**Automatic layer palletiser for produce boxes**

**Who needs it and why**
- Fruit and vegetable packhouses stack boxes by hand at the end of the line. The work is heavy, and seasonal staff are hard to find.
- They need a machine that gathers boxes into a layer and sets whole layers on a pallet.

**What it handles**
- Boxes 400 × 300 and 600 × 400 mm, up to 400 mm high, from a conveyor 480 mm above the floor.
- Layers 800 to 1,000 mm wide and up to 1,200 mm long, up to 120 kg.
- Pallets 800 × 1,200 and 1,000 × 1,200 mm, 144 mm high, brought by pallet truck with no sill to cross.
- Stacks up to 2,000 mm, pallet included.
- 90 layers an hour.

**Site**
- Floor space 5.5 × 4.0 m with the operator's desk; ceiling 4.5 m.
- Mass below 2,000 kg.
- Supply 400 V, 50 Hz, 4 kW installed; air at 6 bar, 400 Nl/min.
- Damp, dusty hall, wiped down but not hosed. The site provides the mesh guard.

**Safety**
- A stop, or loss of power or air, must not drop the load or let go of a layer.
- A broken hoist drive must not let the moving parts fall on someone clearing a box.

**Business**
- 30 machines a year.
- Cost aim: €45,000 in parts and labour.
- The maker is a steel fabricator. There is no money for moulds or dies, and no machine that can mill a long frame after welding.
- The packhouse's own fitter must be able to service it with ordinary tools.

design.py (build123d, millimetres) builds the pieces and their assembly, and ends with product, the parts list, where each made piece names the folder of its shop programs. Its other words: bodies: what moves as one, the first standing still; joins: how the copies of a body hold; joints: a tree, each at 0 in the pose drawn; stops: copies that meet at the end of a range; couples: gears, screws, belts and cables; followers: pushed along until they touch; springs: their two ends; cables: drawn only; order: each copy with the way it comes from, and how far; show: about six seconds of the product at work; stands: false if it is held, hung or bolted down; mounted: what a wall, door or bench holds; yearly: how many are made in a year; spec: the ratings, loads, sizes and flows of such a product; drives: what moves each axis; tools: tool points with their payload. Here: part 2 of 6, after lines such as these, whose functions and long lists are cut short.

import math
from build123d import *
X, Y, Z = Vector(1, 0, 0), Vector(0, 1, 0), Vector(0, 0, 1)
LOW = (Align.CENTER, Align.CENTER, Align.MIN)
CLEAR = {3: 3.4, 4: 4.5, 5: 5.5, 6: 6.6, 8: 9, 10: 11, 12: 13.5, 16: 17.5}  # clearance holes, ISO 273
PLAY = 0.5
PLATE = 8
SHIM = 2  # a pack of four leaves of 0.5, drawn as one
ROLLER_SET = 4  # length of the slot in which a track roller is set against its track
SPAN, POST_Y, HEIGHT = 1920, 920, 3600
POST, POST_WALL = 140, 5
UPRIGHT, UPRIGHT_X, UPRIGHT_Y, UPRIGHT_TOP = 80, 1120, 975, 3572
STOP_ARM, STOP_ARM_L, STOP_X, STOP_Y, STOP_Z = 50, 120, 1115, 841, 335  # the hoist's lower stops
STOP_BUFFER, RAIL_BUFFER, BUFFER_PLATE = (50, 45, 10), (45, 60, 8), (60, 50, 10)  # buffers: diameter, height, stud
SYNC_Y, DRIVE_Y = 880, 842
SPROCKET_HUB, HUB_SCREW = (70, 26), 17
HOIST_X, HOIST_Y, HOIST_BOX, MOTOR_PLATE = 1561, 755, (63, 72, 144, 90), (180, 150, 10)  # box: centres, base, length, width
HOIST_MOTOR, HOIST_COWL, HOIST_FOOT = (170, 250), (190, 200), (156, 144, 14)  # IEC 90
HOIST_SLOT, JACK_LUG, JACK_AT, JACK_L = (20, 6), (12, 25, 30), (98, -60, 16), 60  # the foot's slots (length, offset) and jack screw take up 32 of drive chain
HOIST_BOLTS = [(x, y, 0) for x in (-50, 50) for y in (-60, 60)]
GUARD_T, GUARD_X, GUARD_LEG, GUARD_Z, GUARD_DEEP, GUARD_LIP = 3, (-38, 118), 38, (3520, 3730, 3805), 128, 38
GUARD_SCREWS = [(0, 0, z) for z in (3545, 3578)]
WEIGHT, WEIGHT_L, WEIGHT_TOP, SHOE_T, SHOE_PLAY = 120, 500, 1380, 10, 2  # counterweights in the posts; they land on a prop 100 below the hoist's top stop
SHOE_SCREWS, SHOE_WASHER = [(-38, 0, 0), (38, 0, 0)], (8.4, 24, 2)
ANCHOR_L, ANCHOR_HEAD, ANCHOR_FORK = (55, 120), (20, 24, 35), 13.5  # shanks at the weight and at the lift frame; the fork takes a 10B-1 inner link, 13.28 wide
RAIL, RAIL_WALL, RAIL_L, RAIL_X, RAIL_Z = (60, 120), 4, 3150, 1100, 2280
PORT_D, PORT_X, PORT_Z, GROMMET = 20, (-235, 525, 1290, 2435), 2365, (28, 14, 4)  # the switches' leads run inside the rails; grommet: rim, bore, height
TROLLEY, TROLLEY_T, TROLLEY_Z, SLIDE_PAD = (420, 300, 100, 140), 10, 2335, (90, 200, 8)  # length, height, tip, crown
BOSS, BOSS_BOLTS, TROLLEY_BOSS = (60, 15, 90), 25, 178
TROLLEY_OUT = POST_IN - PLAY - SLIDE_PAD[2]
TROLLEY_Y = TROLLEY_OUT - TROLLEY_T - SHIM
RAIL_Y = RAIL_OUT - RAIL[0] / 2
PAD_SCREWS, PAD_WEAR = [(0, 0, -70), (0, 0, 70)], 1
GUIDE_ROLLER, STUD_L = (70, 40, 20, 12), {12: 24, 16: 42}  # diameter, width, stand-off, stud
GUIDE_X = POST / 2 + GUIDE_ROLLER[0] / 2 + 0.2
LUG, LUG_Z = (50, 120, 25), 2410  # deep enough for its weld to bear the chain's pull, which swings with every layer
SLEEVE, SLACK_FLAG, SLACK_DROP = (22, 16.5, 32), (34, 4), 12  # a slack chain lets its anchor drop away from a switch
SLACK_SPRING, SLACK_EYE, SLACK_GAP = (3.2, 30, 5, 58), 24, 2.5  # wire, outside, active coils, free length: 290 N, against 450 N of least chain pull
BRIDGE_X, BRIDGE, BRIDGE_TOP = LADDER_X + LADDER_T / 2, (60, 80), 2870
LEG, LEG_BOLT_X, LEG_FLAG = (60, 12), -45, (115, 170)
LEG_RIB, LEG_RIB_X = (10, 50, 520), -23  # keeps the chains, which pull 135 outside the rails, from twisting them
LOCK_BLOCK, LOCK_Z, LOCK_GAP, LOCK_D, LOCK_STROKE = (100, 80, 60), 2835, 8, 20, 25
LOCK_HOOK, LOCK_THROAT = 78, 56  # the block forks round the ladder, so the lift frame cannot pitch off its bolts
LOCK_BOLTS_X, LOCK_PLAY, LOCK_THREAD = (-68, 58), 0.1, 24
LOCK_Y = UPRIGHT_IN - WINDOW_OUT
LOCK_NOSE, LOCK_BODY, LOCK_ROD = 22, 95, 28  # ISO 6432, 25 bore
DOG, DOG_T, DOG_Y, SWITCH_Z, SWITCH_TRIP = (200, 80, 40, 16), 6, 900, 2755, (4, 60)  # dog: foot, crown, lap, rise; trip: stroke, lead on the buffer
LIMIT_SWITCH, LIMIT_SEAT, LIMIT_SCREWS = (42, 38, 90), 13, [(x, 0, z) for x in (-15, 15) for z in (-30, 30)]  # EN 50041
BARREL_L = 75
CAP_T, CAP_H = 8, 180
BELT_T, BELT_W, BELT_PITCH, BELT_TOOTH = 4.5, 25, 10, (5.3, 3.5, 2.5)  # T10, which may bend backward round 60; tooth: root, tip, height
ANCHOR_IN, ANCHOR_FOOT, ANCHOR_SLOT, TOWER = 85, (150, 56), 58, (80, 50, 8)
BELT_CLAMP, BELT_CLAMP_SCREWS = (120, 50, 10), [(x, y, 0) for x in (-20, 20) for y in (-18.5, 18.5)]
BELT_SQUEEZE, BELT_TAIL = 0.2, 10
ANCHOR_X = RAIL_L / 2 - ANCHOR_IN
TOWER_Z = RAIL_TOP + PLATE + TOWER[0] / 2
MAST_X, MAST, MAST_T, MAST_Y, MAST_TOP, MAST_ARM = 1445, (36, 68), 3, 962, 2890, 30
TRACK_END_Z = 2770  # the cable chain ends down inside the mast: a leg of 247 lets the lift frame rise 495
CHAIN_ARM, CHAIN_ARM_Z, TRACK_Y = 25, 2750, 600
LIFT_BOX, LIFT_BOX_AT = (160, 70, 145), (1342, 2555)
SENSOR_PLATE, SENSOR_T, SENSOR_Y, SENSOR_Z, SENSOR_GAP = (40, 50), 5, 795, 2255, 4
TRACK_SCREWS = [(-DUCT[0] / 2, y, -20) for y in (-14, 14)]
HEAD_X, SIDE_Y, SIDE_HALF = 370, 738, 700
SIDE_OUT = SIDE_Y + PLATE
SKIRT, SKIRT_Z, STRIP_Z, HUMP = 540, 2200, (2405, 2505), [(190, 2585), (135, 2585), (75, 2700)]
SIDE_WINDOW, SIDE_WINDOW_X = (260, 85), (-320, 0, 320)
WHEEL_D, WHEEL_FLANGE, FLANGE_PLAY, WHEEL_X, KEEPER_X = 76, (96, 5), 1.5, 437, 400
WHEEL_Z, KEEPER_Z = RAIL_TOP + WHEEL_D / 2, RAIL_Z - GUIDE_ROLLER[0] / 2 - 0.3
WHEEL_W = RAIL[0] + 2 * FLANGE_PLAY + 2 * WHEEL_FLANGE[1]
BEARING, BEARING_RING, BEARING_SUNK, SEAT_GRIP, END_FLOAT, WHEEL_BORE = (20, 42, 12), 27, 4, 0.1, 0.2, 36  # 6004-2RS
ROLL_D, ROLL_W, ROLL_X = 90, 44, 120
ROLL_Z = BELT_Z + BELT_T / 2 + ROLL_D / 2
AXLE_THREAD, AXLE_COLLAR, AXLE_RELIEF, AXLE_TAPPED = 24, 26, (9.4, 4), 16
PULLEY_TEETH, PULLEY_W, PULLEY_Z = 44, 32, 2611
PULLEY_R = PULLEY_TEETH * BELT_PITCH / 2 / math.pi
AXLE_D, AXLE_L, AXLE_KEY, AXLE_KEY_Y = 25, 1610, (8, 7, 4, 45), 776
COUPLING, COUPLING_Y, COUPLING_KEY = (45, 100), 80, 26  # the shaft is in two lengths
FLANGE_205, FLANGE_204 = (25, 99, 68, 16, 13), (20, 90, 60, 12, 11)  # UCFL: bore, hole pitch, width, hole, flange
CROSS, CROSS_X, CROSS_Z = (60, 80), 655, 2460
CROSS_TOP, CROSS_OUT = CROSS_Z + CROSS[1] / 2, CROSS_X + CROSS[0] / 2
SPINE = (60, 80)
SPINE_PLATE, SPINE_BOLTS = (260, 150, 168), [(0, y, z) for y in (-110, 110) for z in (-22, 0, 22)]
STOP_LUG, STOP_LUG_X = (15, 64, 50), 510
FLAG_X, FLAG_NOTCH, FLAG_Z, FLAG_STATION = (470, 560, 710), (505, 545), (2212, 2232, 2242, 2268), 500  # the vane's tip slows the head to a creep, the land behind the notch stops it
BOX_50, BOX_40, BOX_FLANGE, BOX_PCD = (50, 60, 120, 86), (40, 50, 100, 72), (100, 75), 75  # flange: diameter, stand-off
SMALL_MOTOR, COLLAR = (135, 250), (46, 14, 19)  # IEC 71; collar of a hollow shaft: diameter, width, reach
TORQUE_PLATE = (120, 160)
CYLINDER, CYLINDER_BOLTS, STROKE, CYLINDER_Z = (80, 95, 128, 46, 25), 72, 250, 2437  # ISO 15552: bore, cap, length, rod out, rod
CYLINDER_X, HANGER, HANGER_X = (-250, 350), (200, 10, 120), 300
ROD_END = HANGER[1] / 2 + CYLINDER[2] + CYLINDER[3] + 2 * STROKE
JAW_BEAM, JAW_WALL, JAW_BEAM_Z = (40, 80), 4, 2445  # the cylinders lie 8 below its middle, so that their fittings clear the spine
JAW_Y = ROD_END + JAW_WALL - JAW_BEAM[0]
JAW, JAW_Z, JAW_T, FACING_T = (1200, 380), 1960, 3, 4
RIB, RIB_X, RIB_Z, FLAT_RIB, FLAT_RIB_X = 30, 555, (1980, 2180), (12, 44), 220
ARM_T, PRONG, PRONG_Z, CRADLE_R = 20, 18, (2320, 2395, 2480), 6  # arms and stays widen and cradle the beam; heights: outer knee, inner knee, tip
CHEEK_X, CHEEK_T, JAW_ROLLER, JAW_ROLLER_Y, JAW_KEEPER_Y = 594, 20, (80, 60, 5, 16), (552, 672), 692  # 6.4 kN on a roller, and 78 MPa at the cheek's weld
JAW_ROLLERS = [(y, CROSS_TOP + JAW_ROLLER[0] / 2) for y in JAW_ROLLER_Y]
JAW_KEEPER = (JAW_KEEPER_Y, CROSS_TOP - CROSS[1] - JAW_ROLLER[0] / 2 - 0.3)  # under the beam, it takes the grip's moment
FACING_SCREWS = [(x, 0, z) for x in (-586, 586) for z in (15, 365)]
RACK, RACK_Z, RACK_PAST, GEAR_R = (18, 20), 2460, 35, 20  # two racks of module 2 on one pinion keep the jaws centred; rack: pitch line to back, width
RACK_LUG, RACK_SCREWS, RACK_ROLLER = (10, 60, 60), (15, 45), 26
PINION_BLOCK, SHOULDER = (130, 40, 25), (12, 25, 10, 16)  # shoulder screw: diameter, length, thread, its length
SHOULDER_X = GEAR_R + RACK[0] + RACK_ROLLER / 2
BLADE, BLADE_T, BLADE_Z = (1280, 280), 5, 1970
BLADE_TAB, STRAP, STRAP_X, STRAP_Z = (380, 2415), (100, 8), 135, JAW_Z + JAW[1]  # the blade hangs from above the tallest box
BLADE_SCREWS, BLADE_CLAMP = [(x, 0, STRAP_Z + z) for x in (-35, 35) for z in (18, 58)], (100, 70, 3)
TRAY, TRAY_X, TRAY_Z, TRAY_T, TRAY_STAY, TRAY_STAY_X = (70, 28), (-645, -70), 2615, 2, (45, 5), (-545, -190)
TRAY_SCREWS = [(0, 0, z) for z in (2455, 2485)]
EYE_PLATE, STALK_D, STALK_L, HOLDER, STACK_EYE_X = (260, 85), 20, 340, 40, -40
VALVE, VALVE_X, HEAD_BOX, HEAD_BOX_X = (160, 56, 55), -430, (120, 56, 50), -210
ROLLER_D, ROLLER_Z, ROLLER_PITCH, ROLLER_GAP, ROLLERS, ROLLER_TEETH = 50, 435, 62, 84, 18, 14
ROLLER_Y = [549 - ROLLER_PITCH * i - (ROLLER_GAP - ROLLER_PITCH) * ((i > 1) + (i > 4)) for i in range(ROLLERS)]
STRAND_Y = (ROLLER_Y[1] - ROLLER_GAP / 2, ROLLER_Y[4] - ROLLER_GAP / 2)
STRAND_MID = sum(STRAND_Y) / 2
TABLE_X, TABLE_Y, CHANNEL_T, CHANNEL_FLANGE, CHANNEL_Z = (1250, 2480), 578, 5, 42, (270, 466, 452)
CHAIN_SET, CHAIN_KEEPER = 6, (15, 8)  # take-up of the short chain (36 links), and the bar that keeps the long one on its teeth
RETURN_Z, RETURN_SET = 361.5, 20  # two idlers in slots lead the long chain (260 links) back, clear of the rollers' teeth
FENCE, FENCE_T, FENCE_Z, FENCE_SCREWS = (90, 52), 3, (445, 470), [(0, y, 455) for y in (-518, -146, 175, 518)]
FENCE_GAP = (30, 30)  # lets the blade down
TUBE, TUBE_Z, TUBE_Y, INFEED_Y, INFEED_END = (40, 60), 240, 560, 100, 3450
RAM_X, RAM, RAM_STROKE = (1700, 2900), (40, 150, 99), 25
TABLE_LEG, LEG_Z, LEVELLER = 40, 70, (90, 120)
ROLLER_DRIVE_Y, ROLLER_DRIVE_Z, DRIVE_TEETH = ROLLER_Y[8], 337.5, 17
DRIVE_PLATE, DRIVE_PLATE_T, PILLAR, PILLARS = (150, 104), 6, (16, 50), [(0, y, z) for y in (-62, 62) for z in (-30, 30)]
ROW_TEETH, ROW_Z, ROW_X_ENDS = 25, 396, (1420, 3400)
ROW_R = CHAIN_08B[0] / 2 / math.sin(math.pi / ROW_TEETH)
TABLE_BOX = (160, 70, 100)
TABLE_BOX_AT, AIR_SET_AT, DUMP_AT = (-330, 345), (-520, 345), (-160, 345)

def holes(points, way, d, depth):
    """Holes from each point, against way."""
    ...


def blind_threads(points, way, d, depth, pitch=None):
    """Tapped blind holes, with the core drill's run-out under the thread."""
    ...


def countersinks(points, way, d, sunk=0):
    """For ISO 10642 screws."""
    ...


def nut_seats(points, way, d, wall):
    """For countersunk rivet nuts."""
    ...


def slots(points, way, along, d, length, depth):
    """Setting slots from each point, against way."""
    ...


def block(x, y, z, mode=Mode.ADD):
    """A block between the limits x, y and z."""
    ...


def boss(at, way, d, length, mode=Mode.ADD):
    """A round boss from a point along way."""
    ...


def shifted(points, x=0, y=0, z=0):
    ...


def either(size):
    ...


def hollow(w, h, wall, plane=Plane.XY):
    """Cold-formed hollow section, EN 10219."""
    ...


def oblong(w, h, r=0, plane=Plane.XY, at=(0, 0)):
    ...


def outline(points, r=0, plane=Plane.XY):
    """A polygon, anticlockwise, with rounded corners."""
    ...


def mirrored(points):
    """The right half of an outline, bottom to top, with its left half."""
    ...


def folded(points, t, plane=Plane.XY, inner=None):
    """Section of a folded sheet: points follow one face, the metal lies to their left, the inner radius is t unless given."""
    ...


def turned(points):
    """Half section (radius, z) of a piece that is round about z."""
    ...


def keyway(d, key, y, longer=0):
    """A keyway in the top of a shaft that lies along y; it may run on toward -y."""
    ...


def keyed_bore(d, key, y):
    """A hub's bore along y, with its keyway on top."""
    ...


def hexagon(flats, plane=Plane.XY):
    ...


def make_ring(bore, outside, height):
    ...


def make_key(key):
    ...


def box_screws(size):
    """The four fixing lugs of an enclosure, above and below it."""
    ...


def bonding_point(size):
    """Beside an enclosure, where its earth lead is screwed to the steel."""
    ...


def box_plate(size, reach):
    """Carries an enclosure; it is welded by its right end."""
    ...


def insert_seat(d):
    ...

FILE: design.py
def make_jack_lug():
    t, wide, high = JACK_LUG
    with BuildPart() as part:
        extrude(oblong(wide, high, plane=Plane.YZ, at=(0, high / 2)), t)
        holes([(t, 0, JACK_AT[2])], X, 8, t)
    return part.part


def worm_case(size, motor_d):
    """Worm gear case about its output axis y; the worm lies above, the motor flange toward -x."""
    centres, base, length, width = size
    extrude(oblong(length, 2 * base, 14, Plane.XZ), width / 2, both=True)
    boss((-length / 2, 0, centres), X, width - 8, length + 8)
    boss((-length / 2, 0, centres), -X, width - 20, 14)
    boss((-length / 2 - 14, 0, centres), -X, motor_d - 15, 10)
    for side in (-1, 1):
        boss((0, side * width / 2, 0), Y * side, 1.5 * base, 4)
    for z in (-0.6, -0.2, 0.2):  # cooling ribs
        block((length / 2, length / 2 + 5), either(width - 16), (z * base - 2, z * base + 2))


def wheel_room(size, d):
    """The room of the worm wheel and its hub, whose teeth aren't drawn."""
    boss((0, -150, 0), Y, d + 0.2, 300, Mode.SUBTRACT)
    boss((0, -12.1, 0), Y, 1.4 * size[1] + 0.2, 24.2, Mode.SUBTRACT)


def worm_motor(size, motor, cowl=True):
    """Finned motor with its terminal box, on the worm's axis."""
    (d, length), start = motor, -size[2] / 2 - 24
    with BuildPart() as part:
        boss((start, 0, size[0]), -X, d - 26, length)
        boss((start, 0, size[0]), -X, d - 15, 14)
        with BuildSketch(Plane.YZ.offset(start - 22)):
            with Locations((0, size[0])), PolarLocations(d / 2 - 9, 20):
                Rectangle(16, 4)
        extrude(amount=-0.55 * length if cowl else 22 - length)
        block((start - 30, start - 125), either(92), (size[0] + d / 2 - 25, size[0] + d / 2 + 28))
        if cowl:
            boss((start - 0.64 * length, 0, size[0]), -X, d, 0.36 * length)
            fillet(part.edges().filter_by(GeomType.CIRCLE).sort_by(Axis.X)[0], 14)
    return part.part


def make_hoist_gearbox():
    with BuildPart() as part:
        worm_case(HOIST_BOX, HOIST_MOTOR[0])
        extrude(oblong(*HOIST_FOOT[:2], 8, Plane.XY.offset(-HOIST_BOX[1])), HOIST_FOOT[2])
        slots(shifted(HOIST_BOLTS, HOIST_SLOT[1], 0, -HOIST_BOX[1]), -Z, X, CLEAR[8], HOIST_SLOT[0], HOIST_FOOT[2])
        wheel_room(HOIST_BOX, 35)
    return part.part


def make_hoist_motor():
    return worm_motor(HOIST_BOX, HOIST_MOTOR, cowl=False)


def make_hoist_brake():
    """The spring brake and fan under their cowl."""
    d, length = HOIST_COWL
    with BuildPart() as part:
        boss((-HOIST_BOX[2] / 2 - 24 - HOIST_MOTOR[1], 0, HOIST_BOX[0]), -X, d, length)
        fillet(part.edges().filter_by(GeomType.CIRCLE).sort_by(Axis.X)[0], 35)
        with BuildSketch(part.faces().sort_by(Axis.X)[0]):
            with PolarLocations(38, 16):
                Rectangle(36, 6)
        extrude(amount=-3, mode=Mode.SUBTRACT)
    return part.part


def solid_output(size, hub, d, key, reach, key_y):
    """Worm wheel and keyed output shaft, which stands out toward -y."""
    with BuildPart() as part:
        boss((0, -12, 0), Y, 1.4 * size[1], 24)
        boss((0, -size[3] / 2 - 4, 0), Y, hub, size[3] + 8)
        boss((0, 0, 0), -Y, d, reach)
        with Locations((0, -key_y, d / 2 - key[2])):
            add(make_key(key))
    return part.part


def make_hoist_output():
    out = DRIVE_Y - HOIST_Y
    return solid_output(HOIST_BOX, 35, AXLE_D, AXLE_KEY, out + SPROCKET_HUB[1] - 1, out + 1)


def sprocket_guard(side):
    """Stands on the post's outer face, which looks toward side * y."""
    low, knee, top = GUARD_Z
    section = [(0, low), (0, top), (-side * GUARD_DEEP, top), (-side * GUARD_DEEP, top - GUARD_LIP)]
    with BuildPart() as part:
        extrude(folded(section[::-side], GUARD_T, Plane.YZ.offset(GUARD_X[0])), GUARD_X[1] - GUARD_X[0])
        extrude(outline([(GUARD_LEG, low), (GUARD_X[1], low), (GUARD_X[1], knee + 50), (GUARD_LEG, knee)], plane=Plane.XZ), 2 * GUARD_T, both=True, mode=Mode.SUBTRACT)
        holes(GUARD_SCREWS, Y * -side, CLEAR[5], GUARD_T)
    return part.part


def make_near_guard():
    return sprocket_guard(-1)


def make_far_guard():
    return sprocket_guard(1)


def make_counterweight():
    with BuildPart() as part:
        extrude(oblong(WEIGHT, WEIGHT), -WEIGHT_L)
        blind_threads([(0, 0, 0)], Z, 16, 50)
        blind_threads(SHOE_SCREWS, Z, 8, 18)
        blind_threads(shifted(SHOE_SCREWS, z=-WEIGHT_L), -Z, 8, 18)
    return part.part


def make_weight_shoe():
    wide = POST - 2 * POST_WALL - 2 * SHOE_PLAY
    with BuildPart() as part:
        extrude(oblong(wide, wide, 12), SHOE_T)
        holes(SHOE_SCREWS, -Z, CLEAR[8], SHOE_T)
        holes([(0, 0, 0)], -Z, 42, SHOE_T)
    return part.part


def make_chain_anchor(shank):
    thick, wide, high = ANCHOR_HEAD
    with BuildPart() as part:
        Box(thick, wide, high, align=LOW)
        boss((0, 0, 0), -Z, 16, shank)
        block(either(thick), either(ANCHOR_FORK), (high / 3, high), Mode.SUBTRACT)
        boss((0, -wide / 2, high - 9), Y, 5, wide)
    return part.part


# ---------------------------------------------------------------- lift frame

RAIL_NUTS = [(end * ANCHOR_X + x, 0, RAIL[1] / 2) for end in (-1, 1) for x in either(2 * ANCHOR_SLOT)]
RAIL_PORTS = [(x - RAIL_X, -RAIL[0] / 2, PORT_Z - RAIL_Z - RAIL[1] / 2) for x in PORT_X]


def make_rail():
    with BuildPart() as part:
        extrude(hollow(*RAIL, RAIL_WALL, Plane.YZ), RAIL_L / 2, both=True)
        nut_seats(RAIL_NUTS, Z, 8, RAIL_WALL)
        holes(RAIL_PORTS, -Y, PORT_D, RAIL_WALL)
    return part.part


def make_grommet():
    """Its rubber is 0.8 over the hole."""
    rim, bore, high = GROMMET
    with BuildPart() as part:
        revolve(turned([(bore / 2, -2 * RAIL_WALL), (PORT_D / 2 + 0.4, -2 * RAIL_WALL), (PORT_D / 2 + 0.4, 0), (rim / 2, 0), (rim / 2 - 2, high), (bore / 2, high)]), Axis.Z)
    return part.part


def make_rail_cap():
    """Closes the rail and takes the belt's tension screw."""
    with BuildPart() as part:
        extrude(oblong(RAIL[0], CAP_H, 8, Plane.YZ, (0, CAP_H / 2)), CAP_T)
        holes([(0, 0, TOWER_Z - RAIL_Z)], -X, CLEAR[8], CAP_T)
    return part.part


BOSS_HOLES = [(0, 0, -BOSS_BOLTS), (0, 0, BOSS_BOLTS)]


def make_rail_boss():
    with BuildPart() as part:
        extrude(oblong(BOSS[0], BOSS[2], plane=Plane.XZ), BOSS[1])
        holes(BOSS_HOLES, Y, 12, BOSS[1])
    return part.part


def make_trolley_shim():
    """Sets the slide pad's play on the post."""
    with BuildPart() as part:
        extrude(oblong(BOSS[0], BOSS[2], 3, Plane.XZ), SHIM)
        holes(BOSS_HOLES, Y, CLEAR[12], SHIM)
    return part.part


def make_trolley_plate():
    length, high, tip, crown = TROLLEY
    with BuildPart() as part:
        extrude(outline(mirrored([(crown / 2, -high / 2), (length / 2, -tip / 2), (length / 2, tip / 2), (crown / 2, high / 2)]), 10, Plane.XZ), TROLLEY_T)
        for side in (-1, 1):
            holes(shifted(BOSS_HOLES, side * TROLLEY_BOSS), Y, CLEAR[12], TROLLEY_T)
            slots([(side * GUIDE_X, 0, 0)], Y, X, 12.5, ROLLER_SET, TROLLEY_T)
        holes(PAD_SCREWS, Y, 6, TROLLEY_T)
    return part.part


def make_slide_pad():
    with BuildPart() as part:
        extrude(oblong(*SLIDE_PAD[:2], 10, Plane.XZ), SLIDE_PAD[2])
        countersinks(shifted(PAD_SCREWS, y=-SLIDE_PAD[2]), -Y, 6, PAD_WEAR)
    return part.part


LUG_HOLE = Vector(0, TROLLEY_OUT - POST_Y, 0)
LUG_SWITCH = LUG_HOLE - Y * SLACK_EYE


def make_chain_lug():
    with BuildPart() as part:
        extrude(oblong(LUG[0], LUG[2], plane=Plane.XZ, at=(0, LUG[2] / 2)), LUG[1])
        holes([LUG_HOLE], -Z, CLEAR[16], LUG[2])
        holes([LUG_SWITCH], -Z, 12, LUG[2])  # M12 x 1
    return part.part


def make_anchor_sleeve():
    """Carries the chain's pull past the spring."""
    outside, bore, length = SLEEVE
    with BuildPart() as part:
        boss((0, 0, 0), Z, outside, length)
        chamfer(part.edges().filter_by(GeomType.CIRCLE), 0.5)
        holes([(0, 0, 0)], -Z, bore, length)
    return part.part


def make_slack_spring():
    wire, outside, _, _ = SLACK_SPRING
    return make_ring(outside - 2 * wire, outside, SLEEVE[2])


def make_slack_flag():
    """Seat of the spring, and target of the switch."""
    wide, t = SLACK_FLAG
    with BuildPart() as part:
        with BuildSketch():
            SlotCenterPoint((0, -SLACK_EYE / 2), (0, 0), wide)
            Circle(CLEAR[16] / 2, mode=Mode.SUBTRACT)
        extrude(amount=t)
    return part.part


def make_roller_stud(size):
    """The fixed part of a stud-type track roller: stud, collar and inner race."""
    _, wide, stand, stud = size
    collar, top = stud / 2 + 7, stand + wide
    with BuildPart() as part:
        revolve(turned([(0, -STUD_L[stud]), (stud / 2, -STUD_L[stud]), (stud / 2, 0), (collar, 0), (collar, stand + 12), (collar + 4, stand + 12), (collar + 4, top - 12),
                        (collar, top - 12), (collar, top), (0, top)]), Axis.Z)
        extrude(hexagon(8, Plane.XY.offset(top)), -6, mode=Mode.SUBTRACT)
    return part.part


def make_roller_tyre(size, flange=0):
    d, wide, stand, stud = size
    r, top, bore, race = d / 2, stand + wide, stud / 2 + 7.1, stud / 2 + 11.05
    rim = [(r + 6, stand), (r + 6, stand + flange), (r, stand + flange)] if flange else [(r - 2, stand), (r, stand + 2)]
    with BuildPart() as part:
        revolve(turned([(bore, stand), *rim, (r, top - 2), (r - 2, top), (race + 3, top), (race + 3, top - 3), (bore, top - 3), (bore, top - 11.95), (race, top - 11.95),
                        (race, stand + 11.95), (bore, stand + 11.95)]), Axis.Z)
    return part.part


SWITCH_X = UPRIGHT_X + UPRIGHT / 2 + DOG_T / 2
LEG_BOLTS, LEG_SWITCH = shifted(BOSS_HOLES, LEG_BOLT_X, 0, TROLLEY_Z), Vector(SWITCH_X - BRIDGE_X, 0, SWITCH_Z)


def make_bridge_leg():
    """Bolted to the rail at its foot; its head carries the lock block and a height switch."""
    (wide, t), (flag, flag_high), foot, head = LEG, LEG_FLAG, LEG_BOLT_X - BOSS[0] / 2, -LOCK_GAP - LOCK_BLOCK[0]
    toe, ankle, neck, chin = STOP_X + BUFFER_PLATE[0] / 2 - BRIDGE_X - 4, 2 * TROLLEY_Z - RAIL_Z, BRIDGE_TOP - BRIDGE[1], BRIDGE_TOP - flag_high
    with BuildPart() as part:
        extrude(outline([(foot, RAIL_Z), (toe, RAIL_Z), (toe, RAIL_Z + 30), (wide / 2, ankle), (wide / 2, chin), (flag, chin), (flag, BRIDGE_TOP), (head, BRIDGE_TOP), (head, neck),
                         (-wide / 2, neck), (-wide / 2, ankle), (foot, ankle)], 6, Plane.XZ), t)
        holes(LEG_BOLTS, Y, CLEAR[12], t)
        holes([(x - LOCK_GAP, 0, LOCK_Z) for x in LOCK_BOLTS_X], Y, CLEAR[16], t)
        holes([LEG_SWITCH], Y, 18, t)  # M18 x 1
        holes(shifted(LIMIT_SCREWS, *LEG_SWITCH), Y, 5, t)
    return part.part


def make_leg_rib():
    with BuildPart() as part:
        extrude(oblong(*LEG_RIB[:2], at=(0, -LEG_RIB[1] / 2)), LEG_RIB[2])
    return part.part


def make_buffer_plate():
    """Meets the whole face of a hoist buffer."""
    with BuildPart() as part:
        extrude(oblong(*BUFFER_PLATE[:2], 4), BUFFER_PLATE[2])
    return part.part


def make_switch_shim():
    """Sets how far the dogs press the limit switch in."""
    with BuildPart() as part:
        extrude(oblong(LIMIT_SWITCH[0], LIMIT_SWITCH[2], 4, Plane.XZ), SHIM)
        holes(LIMIT_SCREWS, Y, CLEAR[5], SHIM)
    return part.part


def make_limit_switch():
    """Its back lies on y = 0."""
    wide, deep, high = LIMIT_SWITCH
    with BuildPart() as part:
        extrude(oblong(wide, high, 4, Plane.XZ), deep)
        boss((0, 0, 0), -Y, 22, deep + 10)
        boss((0, -18, 0), -Y, 16.1, 12, Mode.SUBTRACT)
        boss((0, -18, 0), -Y, 10.1, deep, Mode.SUBTRACT)
        holes(LIMIT_SCREWS, Y, CLEAR[5], deep)
        holes(shifted(LIMIT_SCREWS, y=-LIMIT_SEAT), Y, 9.5, deep)
    return part.part


def make_limit_plunger():
    tip = DOG_Y + SWITCH_TRIP[0] - TROLLEY_Y - LEG[1] - SHIM
    with BuildPart() as part:
        boss((0, -24, 0), -Y, 16, 6)
        boss((0, -24, 0), -Y, 10, tip - 24)
        fillet(part.edges().sort_by(Axis.Y)[0], 4.5)
    return part.part


BRIDGE_NUTS = [(0, y, BRIDGE[1] / 2) for y in either(40)]


def make_bridge_beam():
    with BuildPart() as part:
        extrude(hollow(*BRIDGE, 3, Plane.XZ), TROLLEY_Y, both=True)
        nut_seats(BRIDGE_NUTS, Z, 5, 3)
        holes([(0, 0, -BRIDGE[1] / 2)], -Z, 6.6, 3)  # vent
    return part.part


LOCK_FACE = LOCK_Y - TROLLEY_Y - LEG[1]


def make_lock_block():
    """Guides the lock bolt along x, through the ladder and into the fork's far cheek; the bolt's axis is the origin, at the mouth of its bore."""
    length, deep, high = LOCK_BLOCK
    outer = LOCK_FACE - deep
    with BuildPart() as part:
        block((-length, LOCK_HOOK), (outer, LOCK_FACE), either(high))
        block((0, 2 * LOCK_GAP), (outer, outer + LOCK_THROAT), either(high), Mode.SUBTRACT)
        holes([(0, 0, 0)], X, LOCK_D, length)
        holes([(LOCK_HOOK, 0, 0)], X, LOCK_D + PLAY, LOCK_HOOK)
        blind_threads([(-length, 0, 0)], -X, 22, LOCK_NOSE + 3, 1.5)  # M22 x 1.5, ISO 6432
        blind_threads([(x, LOCK_FACE, 0) for x in LOCK_BOLTS_X], Y, 16, 28)
        holes([(-LOCK_L, outer, 0)], -Y, 4.5, -outer)  # lets the bore breathe behind the bolt
    return part.part


LOCK_L = LOCK_BLOCK[0] - LOCK_ROD


def make_lock_bolt():
    r = (LOCK_D - LOCK_PLAY) / 2
    with BuildPart() as part:
        revolve(turned([(0, 0), (r - 0.5, 0), (r, 0.5), (r, LOCK_L - 2), (r - 2, LOCK_L), (0, LOCK_L)]), Axis.Z)
        blind_threads([(0, 0, 0)], -Z, 10, LOCK_THREAD, 1.25)
    return part.part


def make_lock_cylinder():
    """Its shoulder is z = 0 and its nose points to +z."""
    with BuildPart() as part:
        revolve(turned([(0, -LOCK_BODY), (15, -LOCK_BODY), (15, -LOCK_BODY + 16), (13.5, -LOCK_BODY + 16), (13.5, -16), (15, -16), (15, 0), (11, 0), (11, LOCK_NOSE), (0, LOCK_NOSE)]), Axis.Z)
        boss((0, 0, -45 - LOCK_STROKE), Z, 25, 15 + LOCK_STROKE, Mode.SUBTRACT)
        boss((0, 0, -30), Z, 12.1, 60, Mode.SUBTRACT)
    return part.part


REED_Z = (-37.5 - LOCK_STROKE, -37.5)


def make_lock_reeds():
    """Two reed switches on bands round the barrel: one for the bolt drawn back, one for the bolt shot."""
    with BuildPart() as part:
        for z in REED_Z:
            boss((0, 0, z - 4), Z, 30, 8)
        block((13.5, 21), either(8), (REED_Z[0] - 10, REED_Z[1] + 10))
        boss((0, 0, -LOCK_BODY), Z, 27, LOCK_BODY, Mode.SUBTRACT)
    return part.part


def make_lock_piston():
    with BuildPart() as part:
        boss((0, 0, -45 - LOCK_STROKE), Z, 24.9, 15)
        boss((0, 0, -45 - LOCK_STROKE), Z, 12, 45 + LOCK_STROKE + LOCK_ROD)
        boss((0, 0, LOCK_ROD), Z, 10, 20)
    return part.part


def make_solenoid_valve():
    with BuildPart() as part:
        Box(32, 60, 22, align=LOW)
        block(either(30), (-30, -62), (0, 42))
        boss((0, 30, 11), Y, 12, 16)
        holes([(0, y, 0) for y in either(40)], -Z, CLEAR[5], 22)
    return part.part


def make_anchor_foot():
    with BuildPart() as part:
        with BuildSketch():
            RectangleRounded(*ANCHOR_FOOT, 5)
            with GridLocations(2 * ANCHOR_SLOT, 0, 2, 1):
                SlotCenterToCenter(8, CLEAR[8], mode=Mode.SUBTRACT)
        extrude(amount=PLATE)
    return part.part


def make_anchor_tower():
    side, wide, wall = TOWER
    with BuildPart() as part:
        extrude(hollow(side, side, wall, Plane.XZ), wide / 2, both=True)
        holes(shifted(BELT_CLAMP_SCREWS, z=side / 2), Z, 6, wall)
        for way in (X, -X):
            holes([way * (side / 2)], way, 8, wall)
    return part.part


def belt_teeth(wide, mode, play=0):
    """The belt's teeth, which point down from z = 0."""
    root, tip, high = (size + play for size in BELT_TOOTH)
    with BuildSketch(Plane.XZ) as teeth:
        with GridLocations(BELT_PITCH, 0, BELT_CLAMP[0] // BELT_PITCH, 1):
            Polygon(*mirrored([(tip / 2, -high), (root / 2, 0)]), align=None)
    extrude(teeth.sketch, wide / 2, both=True, mode=mode)


def make_belt_clamp():
    """Lies under the belt; its grooves take twelve teeth, 1.5 kN."""
    length, wide, high = BELT_CLAMP
    with BuildPart() as part:
        block(either(length), either(wide), (-high, 0))
        belt_teeth(wide, Mode.SUBTRACT, 0.1)
        holes(BELT_CLAMP_SCREWS, Z, CLEAR[6], high)
    return part.part


def make_belt_end():
    """The part of a traverse belt that lies in its clamp; the run between the clamps is among the cables"""
    with BuildPart() as part:
        block((-BELT_CLAMP[0] / 2 - BELT_TAIL, BELT_CLAMP[0] / 2), either(BELT_W), (0, BELT_T - BELT_TOOTH[2]))
        belt_teeth(BELT_W, Mode.ADD)
    return part.part


def make_belt_cap():
    """Bears on the belt's back alone, and presses its teeth into the clamp."""
    with BuildPart() as part:
        extrude(oblong(*BELT_CLAMP[:2], 3), PLATE)
        holes(BELT_CLAMP_SCREWS, -Z, CLEAR[6], PLATE)
    return part.part


def make_mast():
    """A trough for the cable chain, open toward its arch."""
    x, y = (size / 2 for size in MAST)
    with BuildPart() as part:
        extrude(folded([(x, y), (-x, y), (-x, -y), (x, -y)], MAST_T), MAST_TOP - RAIL_Z)
        holes(shifted(TRACK_SCREWS, z=TRACK_END_Z - RAIL_Z), X, 4, MAST_T)
    return part.part


def make_mast_arm():
    with BuildPart() as part:
        extrude(oblong(MAST_ARM, MAST_ARM - 10, plane=Plane.XZ), MAST_Y - MAST[1] / 2 - TROLLEY_Y - PLATE)
    return part.part


def make_mast_foot():
    with BuildPart() as part:
        extrude(oblong(BOSS[0], BOSS[2], 5, Plane.XZ), PLATE)
        holes(BOSS_HOLES, Y, CLEAR[12], PLATE)
    return part.part


def make_track_arm():
    with BuildPart() as part:
        extrude(hollow(CHAIN_ARM, CHAIN_ARM, 2, Plane.XZ), -(MAST_Y - MAST[1] / 2 - TRACK_Y + TRAY[0] / 2))
    return part.part


def make_lift_box_plate():
    return box_plate(LIFT_BOX, MAST_X - MAST[0] / 2 - LIFT_BOX_AT[0])


def make_sensor_plate():
    """Hangs under the rail."""
    wide, high = SENSOR_PLATE
    with BuildPart() as part:
        extrude(oblong(wide, high, 3, Plane.XZ, (0, -high / 2)), SENSOR_T)
        holes([(0, 0, SENSOR_Z - RAIL_Z)], Y, 18, SENSOR_T)  # M18 x 1
    return part.part


def make_proximity_switch(d=18):
    """Its face is z = 0."""
    with BuildPart() as part:
        boss((0, 0, 0), Z, d, BARREL_L)
        boss((0, 0, BARREL_L), Z, 10, 14)
    return part.part


# ---------------------------------------------------------------- head

def flange_holes(size):
    return [(x, 0, 0) for x in either(size[1])]


def make_side_plate():
    half = [(SKIRT, SKIRT_Z), (SKIRT, STRIP_Z[0]), (SIDE_HALF, STRIP_Z[0]), (SIDE_HALF, STRIP_Z[1]), (HUMP[0][0], STRIP_Z[1]), *HUMP]
    with BuildPart() as part:
        extrude(outline(mirrored(half), 10, Plane.XZ), PLATE)
        with BuildSketch(Plane.XZ):
            with Locations(*[(x, TROLLEY_Z) for x in SIDE_WINDOW_X]):  # behind the rail
                RectangleRounded(*SIDE_WINDOW, 20)
        extrude(amount=PLATE, mode=Mode.SUBTRACT)
        for side in (-1, 1):
            holes([(side * x, 0, z) for x, z in ((WHEEL_X, WHEEL_Z), (ROLL_X, ROLL_Z))], Y, 12.5, PLATE)
            slots([(side * KEEPER_X, 0, KEEPER_Z)], Y, Z, 12.5, ROLLER_SET, PLATE)
            holes([(side * CROSS_X, 0, CROSS_Z)], Y, 9, PLATE)  # vents the cross beam
        for x in TRAY_STAY_X:
            holes(shifted(TRAY_SCREWS, x), Y, 6, PLATE)
        holes([(0, 0, PULLEY_Z)], Y, AXLE_D + 10, PLATE)
        holes(shifted(flange_holes(FLANGE_205), z=PULLEY_Z), Y, CLEAR[12], PLATE)
    return part.part


def make_station_flag():
    (root, heel, tip), (land, vane), (low, notch, under, top) = FLAG_X, FLAG_NOTCH, FLAG_Z
    with BuildPart() as part:
        extrude(outline([(root, low), (heel, low), (heel, under), (tip, under), (tip, top), (vane, top), (vane, notch), (land, notch), (land, top), (root, top)], 3, Plane.XZ),
                PLATE / 2, both=True)
    return part.part


def make_cross_beam():
    with BuildPart() as part:
        extrude(hollow(*CROSS, 4, Plane.XZ), SIDE_Y, both=True)
        nut_seats(shifted(SPINE_BOLTS, -CROSS[0] / 2), -X, 8, 4)
    return part.part


def make_stop_lug():
    with BuildPart() as part:
        extrude(oblong(STOP_LUG[0], STOP_LUG[2], plane=Plane.XZ), STOP_LUG[1])
    return part.part


VALVE_SCREWS = [(x, 0, 0) for x in either(VALVE[0] - 16)]
HEAD_BOX_SCREWS = [(x, 0, 0) for x in either(HEAD_BOX[0] - 16)]
SPINE_NUTS = [*shifted(VALVE_SCREWS, VALVE_X, 0, SPINE[1] / 2), *shifted(HEAD_BOX_SCREWS, HEAD_BOX_X, 0, SPINE[1] / 2)]


def make_spine():
    with BuildPart() as part:
        extrude(hollow(*SPINE, 4, Plane.YZ), CROSS_OUT, both=True)
        nut_seats(SPINE_NUTS, Z, 5, 4)
        holes([(-CROSS_X + 100, 0, -SPINE[1] / 2)], -Z, 6.6, 4)  # vent
    return part.part


def make_spine_plate():
    wide, crown, high = SPINE_PLATE
    low = -CROSS[1] / 2
    with BuildPart() as part:
        extrude(outline(mirrored([(wide / 2, low), (wide / 2, -low), (crown / 2, low + high)]), 6, Plane.YZ), -PLATE)
        holes(SPINE_BOLTS, X, CLEAR[8], PLATE)
    return part.part


def cylinder_screws():
    return [(x, 0, z) for x in either(CYLINDER_BOLTS) for z in either(CYLINDER_BOLTS)]


def make_cylinder_hanger():
    wide, t, high = HANGER
    with BuildPart() as part:
        extrude(oblong(wide, high, plane=Plane.XZ, at=(0, CROSS_TOP - CYLINDER_Z - high / 2)), t / 2, both=True)
        for x in either(CYLINDER_X[0] + CYLINDER_X[1]):
            holes(shifted(cylinder_screws(), x, t / 2), Y, CLEAR[10], t)
    return part.part


def flange_screws():
    return [(BOX_PCD / 2 * x, 0, BOX_PCD / 2 * z) for x, z in ((1, 0), (0, 1), (-1, 0), (0, -1))]


def make_torque_plate():
    wide, high = TORQUE_PLATE
    with BuildPart() as part:
        extrude(oblong(wide, high - 10, 10, Plane.XZ, (0, -20)), PLATE)
        holes([(0, 0, 0)], Y, AXLE_D + 10, PLATE)
        holes(flange_screws()[:3], Y, CLEAR[6], PLATE)
    return part.part


def make_flanged_gearbox(size):
    """Its output flange looks toward -y."""
    d, stand = BOX_FLANGE
    with BuildPart() as part:
        worm_case(size, SMALL_MOTOR[0])
        boss((0, 0, 0), -Y, 62, stand)
        boss((0, -stand, 0), Y, d, 14)
        holes(shifted(flange_screws(), y=-stand), -Y, 6, 14)
        wheel_room(size, 35)
    return part.part


def collar_screw(size):
    return size[3] / 2 + COLLAR[2] - COLLAR[1] / 2


def hollow_output(size, d, key):
    """Worm wheel and hollow shaft; its collar has a set screw over the key."""
    start, end = -size[3] / 2 - 4, size[3] / 2 + COLLAR[2]
    with BuildPart() as part:
        boss((0, -12, 0), Y, 1.4 * size[1], 24)
        boss((0, start, 0), Y, 35, end - start)
        boss((0, end, 0), -Y, *COLLAR[:2])
        keyed_bore(d, key, (start, end))
        holes([(0, collar_screw(size), COLLAR[0] / 2)], Z, 6, (COLLAR[0] - d) / 2)
    return part.part


TRAVERSE_BOX_Y = SPINE[0] / 2 + PLATE + BOX_FLANGE[1]
TRAVERSE_KEY_Y = -TRAVERSE_BOX_Y - BOX_50[3] / 2 - COLLAR[2] + AXLE_KEY[3] / 2


# Keyways of the two lengths: where the key lies, and how far it slides in along the shaft
NEAR_KEYWAYS = [(-AXLE_KEY_Y, 0), (TRAVERSE_KEY_Y, AXLE_KEY[3]), (COUPLING_Y - COUPLING_KEY, 0)]
FAR_KEYWAYS = [(-AXLE_KEY_Y, 0), (-COUPLING_Y - COUPLING_KEY, COUPLING[1] / 2)]


def traverse_shaft(end, keyways):
    with BuildPart() as part:
        boss((0, -AXLE_L / 2, 0), Y, AXLE_D, AXLE_L / 2 + end - PLAY)
        for y, longer in keyways:
            keyway(AXLE_D, AXLE_KEY, y, longer)
    return part.part


def make_traverse_shaft():
    return traverse_shaft(COUPLING_Y, NEAR_KEYWAYS)


def make_far_traverse_shaft():
    return traverse_shaft(-COUPLING_Y, FAR_KEYWAYS)


def make_shaft_coupling():
    d, length = COUPLING
    with BuildPart() as part:
        boss((0, -length / 2, 0), Y, d, length)
        chamfer(part.edges().filter_by(GeomType.CIRCLE), 2)
        keyed_bore(AXLE_D, AXLE_KEY, either(length))
        holes([(0, y, d / 2) for y in either(2 * COUPLING_KEY)], Z, 6, (d - AXLE_D) / 2)
    return part.part


FLANGE_STAND = 15


def flange_bearing(size):
    """Two-bolt housing; its base lies FLANGE_STAND toward -y."""
    d, pitch, wide, hole, t = size
    with BuildPart() as part:
        extrude(outline(mirrored([(14, -wide / 2), (pitch / 2 + 15, -10), (pitch / 2 + 15, 10), (14, wide / 2)]), 10, Plane.XZ.offset(FLANGE_STAND)), -t)
        boss((0, -FLANGE_STAND, 0), Y, wide - 4, FLANGE_STAND + 10)
        holes(shifted(flange_holes(size), y=-FLANGE_STAND), -Y, hole, t)
        insert_seat(d)
    return part.part


def make_pulley():
    """T10 pulley with flanges, hub toward +y."""
    r = PULLEY_R - 1
    with BuildPart() as part:
        with BuildSketch(Plane.XZ):
            Circle(r)
            with PolarLocations(r, PULLEY_TEETH):
                Rectangle(5, 5, mode=Mode.SUBTRACT)
        extrude(amount=PULLEY_W / 2, both=True)
        for side in (-1, 1):
            boss((0, side * PULLEY_W / 2, 0), Y * side, 2 * r + 6, 1.5)
        boss((0, -PULLEY_W / 2 - 1.5, 0), Y, 2 * r - 40, 1.5, Mode.SUBTRACT)
        boss((0, 0, 0), Y, 55, 33)
        keyed_bore(AXLE_D, AXLE_KEY, (-PULLEY_W, 33))
        holes([(0, 25, 27.5)], Z, 6, 15)
    return part.part


def bearing_seats(wide):
    """Half section of a bore with a 6004 seat at each end, from the top down."""
    seat, deep, land = (BEARING[1] - SEAT_GRIP) / 2, BEARING_SUNK + BEARING[2], WHEEL_BORE / 2
    return [(seat + 0.5, wide), (seat, wide - 0.5), (seat, wide - deep), (land, wide - deep), (land, deep), (seat, deep), (seat, 0.5), (seat + 0.5, 0)]


def make_wheel():
    (flange, t), tread, wide = WHEEL_FLANGE, WHEEL_D / 2, WHEEL_W
    with BuildPart() as part:
        revolve(turned([(flange / 2 - 1, 0), (flange / 2, 1), (flange / 2, t), (tread, t), (tread, wide - t), (flange / 2, wide - t), (flange / 2, wide - 1),
                        (flange / 2 - 1, wide), *bearing_seats(wide)]), Axis.Z)
    return part.part


def make_belt_roller():
    r = ROLL_D / 2
    with BuildPart() as part:
        revolve(turned([(r - 1, 0), (r, 1), (r, ROLL_W - 1), (r - 1, ROLL_W), *bearing_seats(ROLL_W)]), Axis.Z)
    return part.part


def axle_collar(wide):
    """From the side plate to the first bearing of a wheel that is centred over the rail."""
    return RAIL_Y - wide / 2 + BEARING_SUNK - SIDE_OUT


def axle(wide):
    collar, r = axle_collar(wide), BEARING[0] / 2
    end, neck, relief = collar + wide - 2 * BEARING_SUNK + END_FLOAT, AXLE_RELIEF[0] / 2, AXLE_RELIEF[1]
    with BuildPart() as part:
        revolve(turned([(0, -AXLE_THREAD), (5, -AXLE_THREAD), (6, 1 - AXLE_THREAD), (6, -relief), (neck, -relief), (neck, 0), (AXLE_COLLAR / 2, 0), (AXLE_COLLAR / 2, collar), (r, collar),
                        (r, end - 0.5), (r - 0.5, end), (0, end)]), Axis.Z)
        blind_threads([(0, 0, end)], Z, 8, AXLE_TAPPED)
    return part.part


def make_wheel_axle():
    return axle(WHEEL_W)


def make_belt_roller_axle():
    return axle(ROLL_W)


def make_axle_washer():
    with BuildPart() as part:
        boss((0, 0, 0), Z, AXLE_COLLAR, 3)
        holes([(0, 0, 0)], -Z, CLEAR[8], 3)
    return part.part


def make_clamp_cylinder():
    """Rear face on y = 0, rod toward -y."""
    bore, cap, length, out, rod = CYLINDER
    long = length + STROKE
    with BuildPart() as part:
        extrude(oblong(cap - 4, cap - 4, 14, Plane.XZ), long)
        for y in (0, long - 36):
            extrude(oblong(cap, cap, 8, Plane.XZ.offset(y)), 36)
            boss((0, -y - 18, cap / 2), Z, 18, 12)  # G3/8 push-in fitting
        boss((0, -long, 0), -Y, 45, out - 10)
        boss((0, -45, 0), -Y, bore, STROKE + 30, Mode.SUBTRACT)
        boss((0, -45, 0), -Y, rod + 0.1, long, Mode.SUBTRACT)
        holes(cylinder_screws(), Y, 10, 18)
    return part.part


def make_clamp_piston():
    bore, _, _, _, rod = CYLINDER
    shoulder = ROD_END - HANGER[1] / 2
    with BuildPart() as part:
        boss((0, -45 - STROKE, 0), -Y, bore - 0.1, 30)
        boss((0, -45 - STROKE, 0), -Y, rod, shoulder - 45 - STROKE)
        boss((0, -shoulder, 0), -Y, 20, 40)  # M20 x 1.5
    return part.part


def make_jaw_beam():
    """The cylinders' noses enter its inner wall, and the rods seat on the outer one."""
    with BuildPart() as part:
        extrude(hollow(*JAW_BEAM, JAW_WALL, Plane.YZ), CHEEK_X, both=True)
        rods = [(x, JAW_BEAM[0] / 2, CYLINDER_Z - JAW_BEAM_Z) for x in CYLINDER_X]
        holes(rods, Y, 48, JAW_WALL)
        holes(rods, Y, 20.5, JAW_BEAM[0])
    return part.part

def make_jaw_cheek():
    (inner, top), (outer, low) = JAW_ROLLERS[0], JAW_KEEPER
    with BuildPart() as part:
        extrude(outline([(-outer - 32, low - 32), (-outer + 36, low - 32), (-inner + 30, top - 45), (-inner + 30, top + 30), (-outer - 10, top + 30), (-outer - 32, top - 45)], 10, Plane.YZ),
                CHEEK_T / 2, both=True)
        holes([(CHEEK_T / 2, -y, z) for y, z in JAW_ROLLERS], X, 16.5, CHEEK_T)
        holes([(CHEEK_T / 2, -outer, low)], X, JAW_ROLLER[3] + ROLLER_SET - 1, CHEEK_T)  # wide, to set the keeper against the beam
    return part.part


RACK_HOLES = [(0, y, 0) for y in RACK_SCREWS]


def make_rack_lug():
    """Its origin lies on the jaw beam's inner wall, at the rack's back."""
    t, length, high = RACK_LUG
    top = JAW_BEAM_Z + JAW_BEAM[1] / 2 - 2 * JAW_WALL - RACK_Z
    with BuildPart() as part:
        block((0, t), (0, length), (top - high, top))
        holes(RACK_HOLES, -X, CLEAR[8], t)
    return part.part


def make_rack():
    """From its back to its pitch line; it starts clear of the lug's weld."""
    deep, wide = RACK
    with BuildPart() as part:
        block((-deep, 0), (6, JAW_Y + RACK_PAST), either(wide))
        holes(RACK_HOLES, X, 8, 13)
    return part.part


def make_centring_pinion():
    """Drawn to its pitch circle, with its hub toward -z."""
    with BuildPart() as part:
        boss((0, 0, SHOULDER[1] - RACK[1]), Z, 2 * GEAR_R - 0.1, RACK[1] - END_FLOAT)
        boss((0, 0, 0.1), Z, 30, SHOULDER[1] - RACK[1])
        boss((0, 0, 0), Z, SHOULDER[0] + 0.03, SHOULDER[1], Mode.SUBTRACT)
    return part.part


def make_rack_roller():
    """Keeps a rack in mesh."""
    length = SHOULDER[1] - 2 * END_FLOAT
    with BuildPart() as part:
        boss((0, 0, 0), Z, RACK_ROLLER - 0.2, length)
        chamfer(part.edges().filter_by(GeomType.CIRCLE), 0.5)
        holes([(0, 0, 0)], -Z, SHOULDER[0] + 0.1, length)
    return part.part


SHOULDERS = [(x, 0, -PINION_BLOCK[2]) for x in (0, *either(2 * SHOULDER_X))]


def make_pinion_block():
    with BuildPart() as part:
        extrude(oblong(*PINION_BLOCK[:2]), -PINION_BLOCK[2])
        holes(SHOULDERS, -Z, SHOULDER[2], PINION_BLOCK[2])
    return part.part


def make_jaw_sheet():
    with BuildPart() as part:
        extrude(oblong(*JAW, 10, Plane.XZ, (0, JAW[1] / 2)), -JAW_T)
        holes(FACING_SCREWS, -Y, 4, JAW_T)
    return part.part


def make_grip_facing():
    with BuildPart() as part:
        extrude(oblong(*JAW, 10, Plane.XZ, (0, JAW[1] / 2)), -FACING_T)
        holes(FACING_SCREWS, -Y, CLEAR[4], FACING_T)
    return part.part


def rib(length):
    with BuildPart() as part:
        extrude(hollow(RIB, RIB, 3), length)
        holes([(0, RIB / 2, length / 2)], Y, 5.5, 3)  # drains the plating bath
    return part.part


def make_jaw_rib():
    return rib(2 * RIB_X - ARM_T)


def make_jaw_arm():
    """Forks round the beam and is welded up both its side walls, which take the grip's moment in shear."""
    (wide, high), (outer_knee, inner_knee, tip) = JAW_BEAM, PRONG_Z
    (foot, waist), seat, back = [z - RIB / 2 for z in RIB_Z], JAW_BEAM_Z - high / 2, -wide - PRONG
    with BuildPart() as part:
        extrude(outline([(-RIB, foot), (0, foot), (0, JAW_Z + JAW[1] + CRADLE_R), (PRONG, inner_knee), (PRONG, tip), (PLAY, tip), (PLAY, seat),
                         (-wide - PLAY, seat), (-wide - PLAY, tip), (back, tip), (back, outer_knee), (-RIB, waist)], CRADLE_R, Plane.YZ), ARM_T / 2, both=True)
    return part.part


def make_jaw_strut():
    return rib(RIB_Z[1] - RIB_Z[0] - RIB)


def make_jaw_stay():
    """Stands on edge, notched over the two ribs, and is welded under the beam and up its outer wall."""
    (t, deep), (wide, high), (knee, _, tip) = FLAT_RIB, JAW_BEAM, PRONG_Z
    foot, waist, seat, back = RIB_Z[0] - RIB / 2, RIB_Z[1] + RIB, JAW_BEAM_Z - high / 2, -wide - PRONG
    with BuildPart() as part:
        extrude(outline([(-deep, foot), (0, foot), (0, seat), (-wide, seat), (-wide, tip), (back, tip), (back, knee), (-deep, waist)], plane=Plane.YZ), t / 2, both=True)
        fillet(part.edges().filter_by(Axis.X).sort_by_distance((0, -wide, seat))[0], CRADLE_R)
        for z in RIB_Z:
            block(either(t), (-RIB, 0), (z - RIB / 2 - PLAY, z + RIB / 2 + PLAY), Mode.SUBTRACT)
    return part.part


def make_blade():
    """It goes down between two rows, and comes off for patterns with no seam in the middle. It buckles on a box top at about 150 N, and bends aside for a part layer."""
    (wide, high), (tab, top) = BLADE, BLADE_TAB
    with BuildPart() as part:
        extrude(outline(mirrored([(wide / 2, BLADE_Z), (wide / 2, BLADE_Z + high), (tab / 2, BLADE_Z + high), (tab / 2, top)]), 8, Plane.XZ), BLADE_T / 2, both=True)
        for x in (-STRAP_X, STRAP_X):
            holes(shifted(BLADE_SCREWS, x, -BLADE_T / 2), -Y, CLEAR[6], BLADE_T)
    return part.part


def make_blade_clamp():
    wide, high, t = BLADE_CLAMP
    with BuildPart() as part:
        extrude(oblong(wide, high, 8, Plane.XZ, (0, STRAP_Z + high / 2)), t)
        holes(BLADE_SCREWS, Y, CLEAR[6], t)
    return part.part


def make_blade_strap():
    wide, t = STRAP
    with BuildPart() as part:
        block(either(wide), (0, t), (STRAP_Z, CROSS_TOP))
        holes(BLADE_SCREWS, -Y, 6, t)
    return part.part


def make_track_tray():
    wide, high = TRAY
    with BuildPart() as part:
        extrude(folded([(-wide / 2, high), (-wide / 2, 0), (wide / 2, 0), (wide / 2, high)], TRAY_T, Plane.YZ), TRAY_X[1] - TRAY_X[0])
    return part.part


def make_tray_stay():
    wide, t = TRAY_STAY
    with BuildPart() as part:
        extrude(folded([(SIDE_Y - TRACK_Y + TRAY[0] / 2 - 8, TRAY_Z), (0, TRAY_Z), (0, TRAY_SCREWS[0][2] - 15)], t, Plane.YZ), wide / 2, both=True)
        holes(TRAY_SCREWS, -Y, CLEAR[6], t)
    return part.part


EYE_SCREWS = [(0, y, -EYE_PLATE[1] + 22) for y in either(24)]


def make_eye_plate():
    wide, high = EYE_PLATE
    with BuildPart() as part:
        extrude(outline(mirrored([(30, -high), (wide / 2, -8), (wide / 2, 0)]), plane=Plane.YZ), 4)
        holes(EYE_SCREWS, -X, 4, 4)
    return part.part


def make_box_photocell():
    with BuildPart() as part:
        block((-20, 0), either(44), (-EYE_PLATE[1] - 18, -EYE_PLATE[1] + 32))
        holes(EYE_SCREWS, X, CLEAR[4], 20)
    return part.part


def make_stalk():
    with BuildPart() as part:
        boss((0, 0, 0), Z, STALK_D, STALK_L)
    return part.part


def make_stalk_holder():
    """Welded by its +y face; the set screw comes from +x."""
    with BuildPart() as part:
        Box(HOLDER, HOLDER, HOLDER, align=LOW)
        holes([(0, 0, 0)], -Z, STALK_D + PLAY, HOLDER)
        holes([(HOLDER / 2, 0, HOLDER / 2)], X, 6, HOLDER / 2)
    return part.part


def make_photocell():
    """Photocell on a rod clamp; the rod's end is z = 0."""
    with BuildPart() as part:
        block(either(28), (-STALK_D, 14), (-28, 6))
        extrude(oblong(26, 62, 5, Plane.XY.offset(6)), 52)
        boss((0, 31, 46), Y, 18, 3)
        holes([(0, 0, -28)], -Z, STALK_D + 0.1, 28)
        holes([(0, -STALK_D, -14)], -Y, 6, STALK_D)
    return part.part


def make_valve_block():
    length, wide, high = VALVE
    with BuildPart() as part:
        Box(length, wide, 14, align=LOW)
        with Locations((0, 0, 14)), GridLocations(30, 0, 4, 1):
            Box(24, wide + 20, high - 14, align=LOW)
        holes(VALVE_SCREWS, -Z, CLEAR[5], 14)
    return part.part


def make_head_box():
    length, wide, high = HEAD_BOX
    with BuildPart() as part:
        Box(length, wide, 14, align=LOW)
        Box(length - 34, wide, high - 14, align=LOW)
        with Locations((0, 0, high - 14)), GridLocations(20, 26, 4, 2):
            Cylinder(7, 14, align=LOW)
        holes(HEAD_BOX_SCREWS, -Z, CLEAR[5], 14)
    return part.part


# ---------------------------------------------------------------- table

def table_tube(length):
    """Along x, from its origin."""
    with BuildPart() as part:
        extrude(hollow(*TUBE, 3, Plane.YZ), length)
    return part.part


def make_near_table_tube():
    return table_tube(TABLE_X[1] - TABLE_X[0])


def make_far_table_tube():
    return table_tube(INFEED_END - TABLE_X[0])


def make_infeed_tube():
    return table_tube(INFEED_END - TABLE_X[1])


RAM_RODS = (-40, 0, 40)
RAM_SCREWS = [(0, y, 0) for y in either(RAM[1] + 20)]
BAR_SCREWS = [(0, y, 0) for y in either(ROLLER_PITCH)]  # their heads rise between the rollers


def cross_tube(start):
    """From y = start to the far tube, with the holes for a lifting cylinder."""
    with BuildPart() as part:
        extrude(hollow(*TUBE, 3, Plane.XZ.offset(-start)), start - TUBE_Y + TUBE[0] / 2)
        nut_seats(shifted(RAM_SCREWS, 0, STRAND_MID, TUBE[1] / 2), Z, 6, 3)
    return part.part


def make_table_cross_tube():
    return cross_tube(TUBE[0] / 2 - TUBE_Y)


def make_infeed_cross_tube():
    return cross_tube(INFEED_Y + TUBE[0] / 2)


def make_table_leg():
    with BuildPart() as part:
        extrude(oblong(TABLE_LEG, TABLE_LEG), TUBE_Z - TUBE[1] / 2 - LEG_Z)
        blind_threads([(0, 0, 0)], -Z, 16, 60)
    return part.part


def make_levelling_foot():
    d, high = LEVELLER
    with BuildPart() as part:
        revolve(turned([(0, 0), (d / 2, 0), (d / 2, 6), (14, 18), (14, 26), (8, 26), (8, high), (0, high)]), Axis.Z)
        holes([(0, y, 0) for y in either(d - 20)], -Z, CLEAR[8], 18)  # floor anchors
    return part.part


def spindle_holes():
    return [(0, y, ROLLER_Z) for y in ROLLER_Y]


RETURN_AT = [(0, y, RETURN_Z) for y in (ROLLER_Y[-1], ROLLER_Y[0])]


def make_drive_channel():
    low, top, _ = CHANNEL_Z
    with BuildPart() as part:
        extrude(folded([(0, top), (0, low), (CHANNEL_FLANGE, low)], CHANNEL_T, Plane.XZ), TABLE_Y, both=True)
        holes(spindle_holes(), -X, CLEAR[8], CHANNEL_T)
        slots(shifted(RETURN_AT, z=2 - RETURN_SET / 2), -X, Z, CLEAR[8], RETURN_SET, CHANNEL_T)
        slots(shifted(PILLARS, 0, ROLLER_DRIVE_Y, ROLLER_DRIVE_Z), -X, Z, CLEAR[8], CHAIN_SET, CHANNEL_T)
        holes(FENCE_SCREWS, -X, 5, CHANNEL_T)
    return part.part


AIR_SCREWS = [(0, y, 0) for y in either(70)]


def make_entry_channel():
    """Lower than the rollers' tops, and notched for the two strands."""
    low, _, top = CHANNEL_Z
    with BuildPart() as part:
        extrude(folded([(-CHANNEL_FLANGE, low), (0, low), (0, top)], CHANNEL_T, Plane.XZ), TABLE_Y, both=True)
        holes(spindle_holes(), X, CLEAR[8], CHANNEL_T)
        for y in STRAND_Y:
            block((-CHANNEL_T, 0), (y - 18, y + 18), (ROW_Z - ROW_R - 45, top), Mode.SUBTRACT)
        holes([(0, TABLE_BOX_AT[0] + x, TABLE_BOX_AT[1] + z) for x, _, z in (*box_screws(TABLE_BOX), bonding_point(TABLE_BOX))], X, 5, CHANNEL_T)
        holes(shifted(AIR_SCREWS, 0, *AIR_SET_AT) + shifted(AIR_SCREWS, 0, *DUMP_AT), X, 5, CHANNEL_T)
    return part.part


def make_fence():
    with BuildPart() as part:
        extrude(folded([(0, FENCE_Z[0]), (0, FENCE_Z[1]), (FENCE[0], FENCE_Z[1]), (FENCE[0], FENCE_Z[1] + FENCE[1])], FENCE_T, Plane.XZ), TABLE_Y, both=True)
        holes(FENCE_SCREWS, X, CLEAR[5], FENCE_T)
        top = FENCE_Z[1] + FENCE[1]
        block((FENCE[0] - FENCE_T, FENCE[0]), either(FENCE_GAP[0]), (top - FENCE_GAP[1], top), Mode.SUBTRACT)
    return part.part


def make_chain_keeper():
    with BuildPart() as part:
        extrude(oblong(*CHAIN_KEEPER, plane=Plane.XZ, at=(0, -CHAIN_KEEPER[1] / 2)), ROLLER_Y[0], both=True)
    return part.part
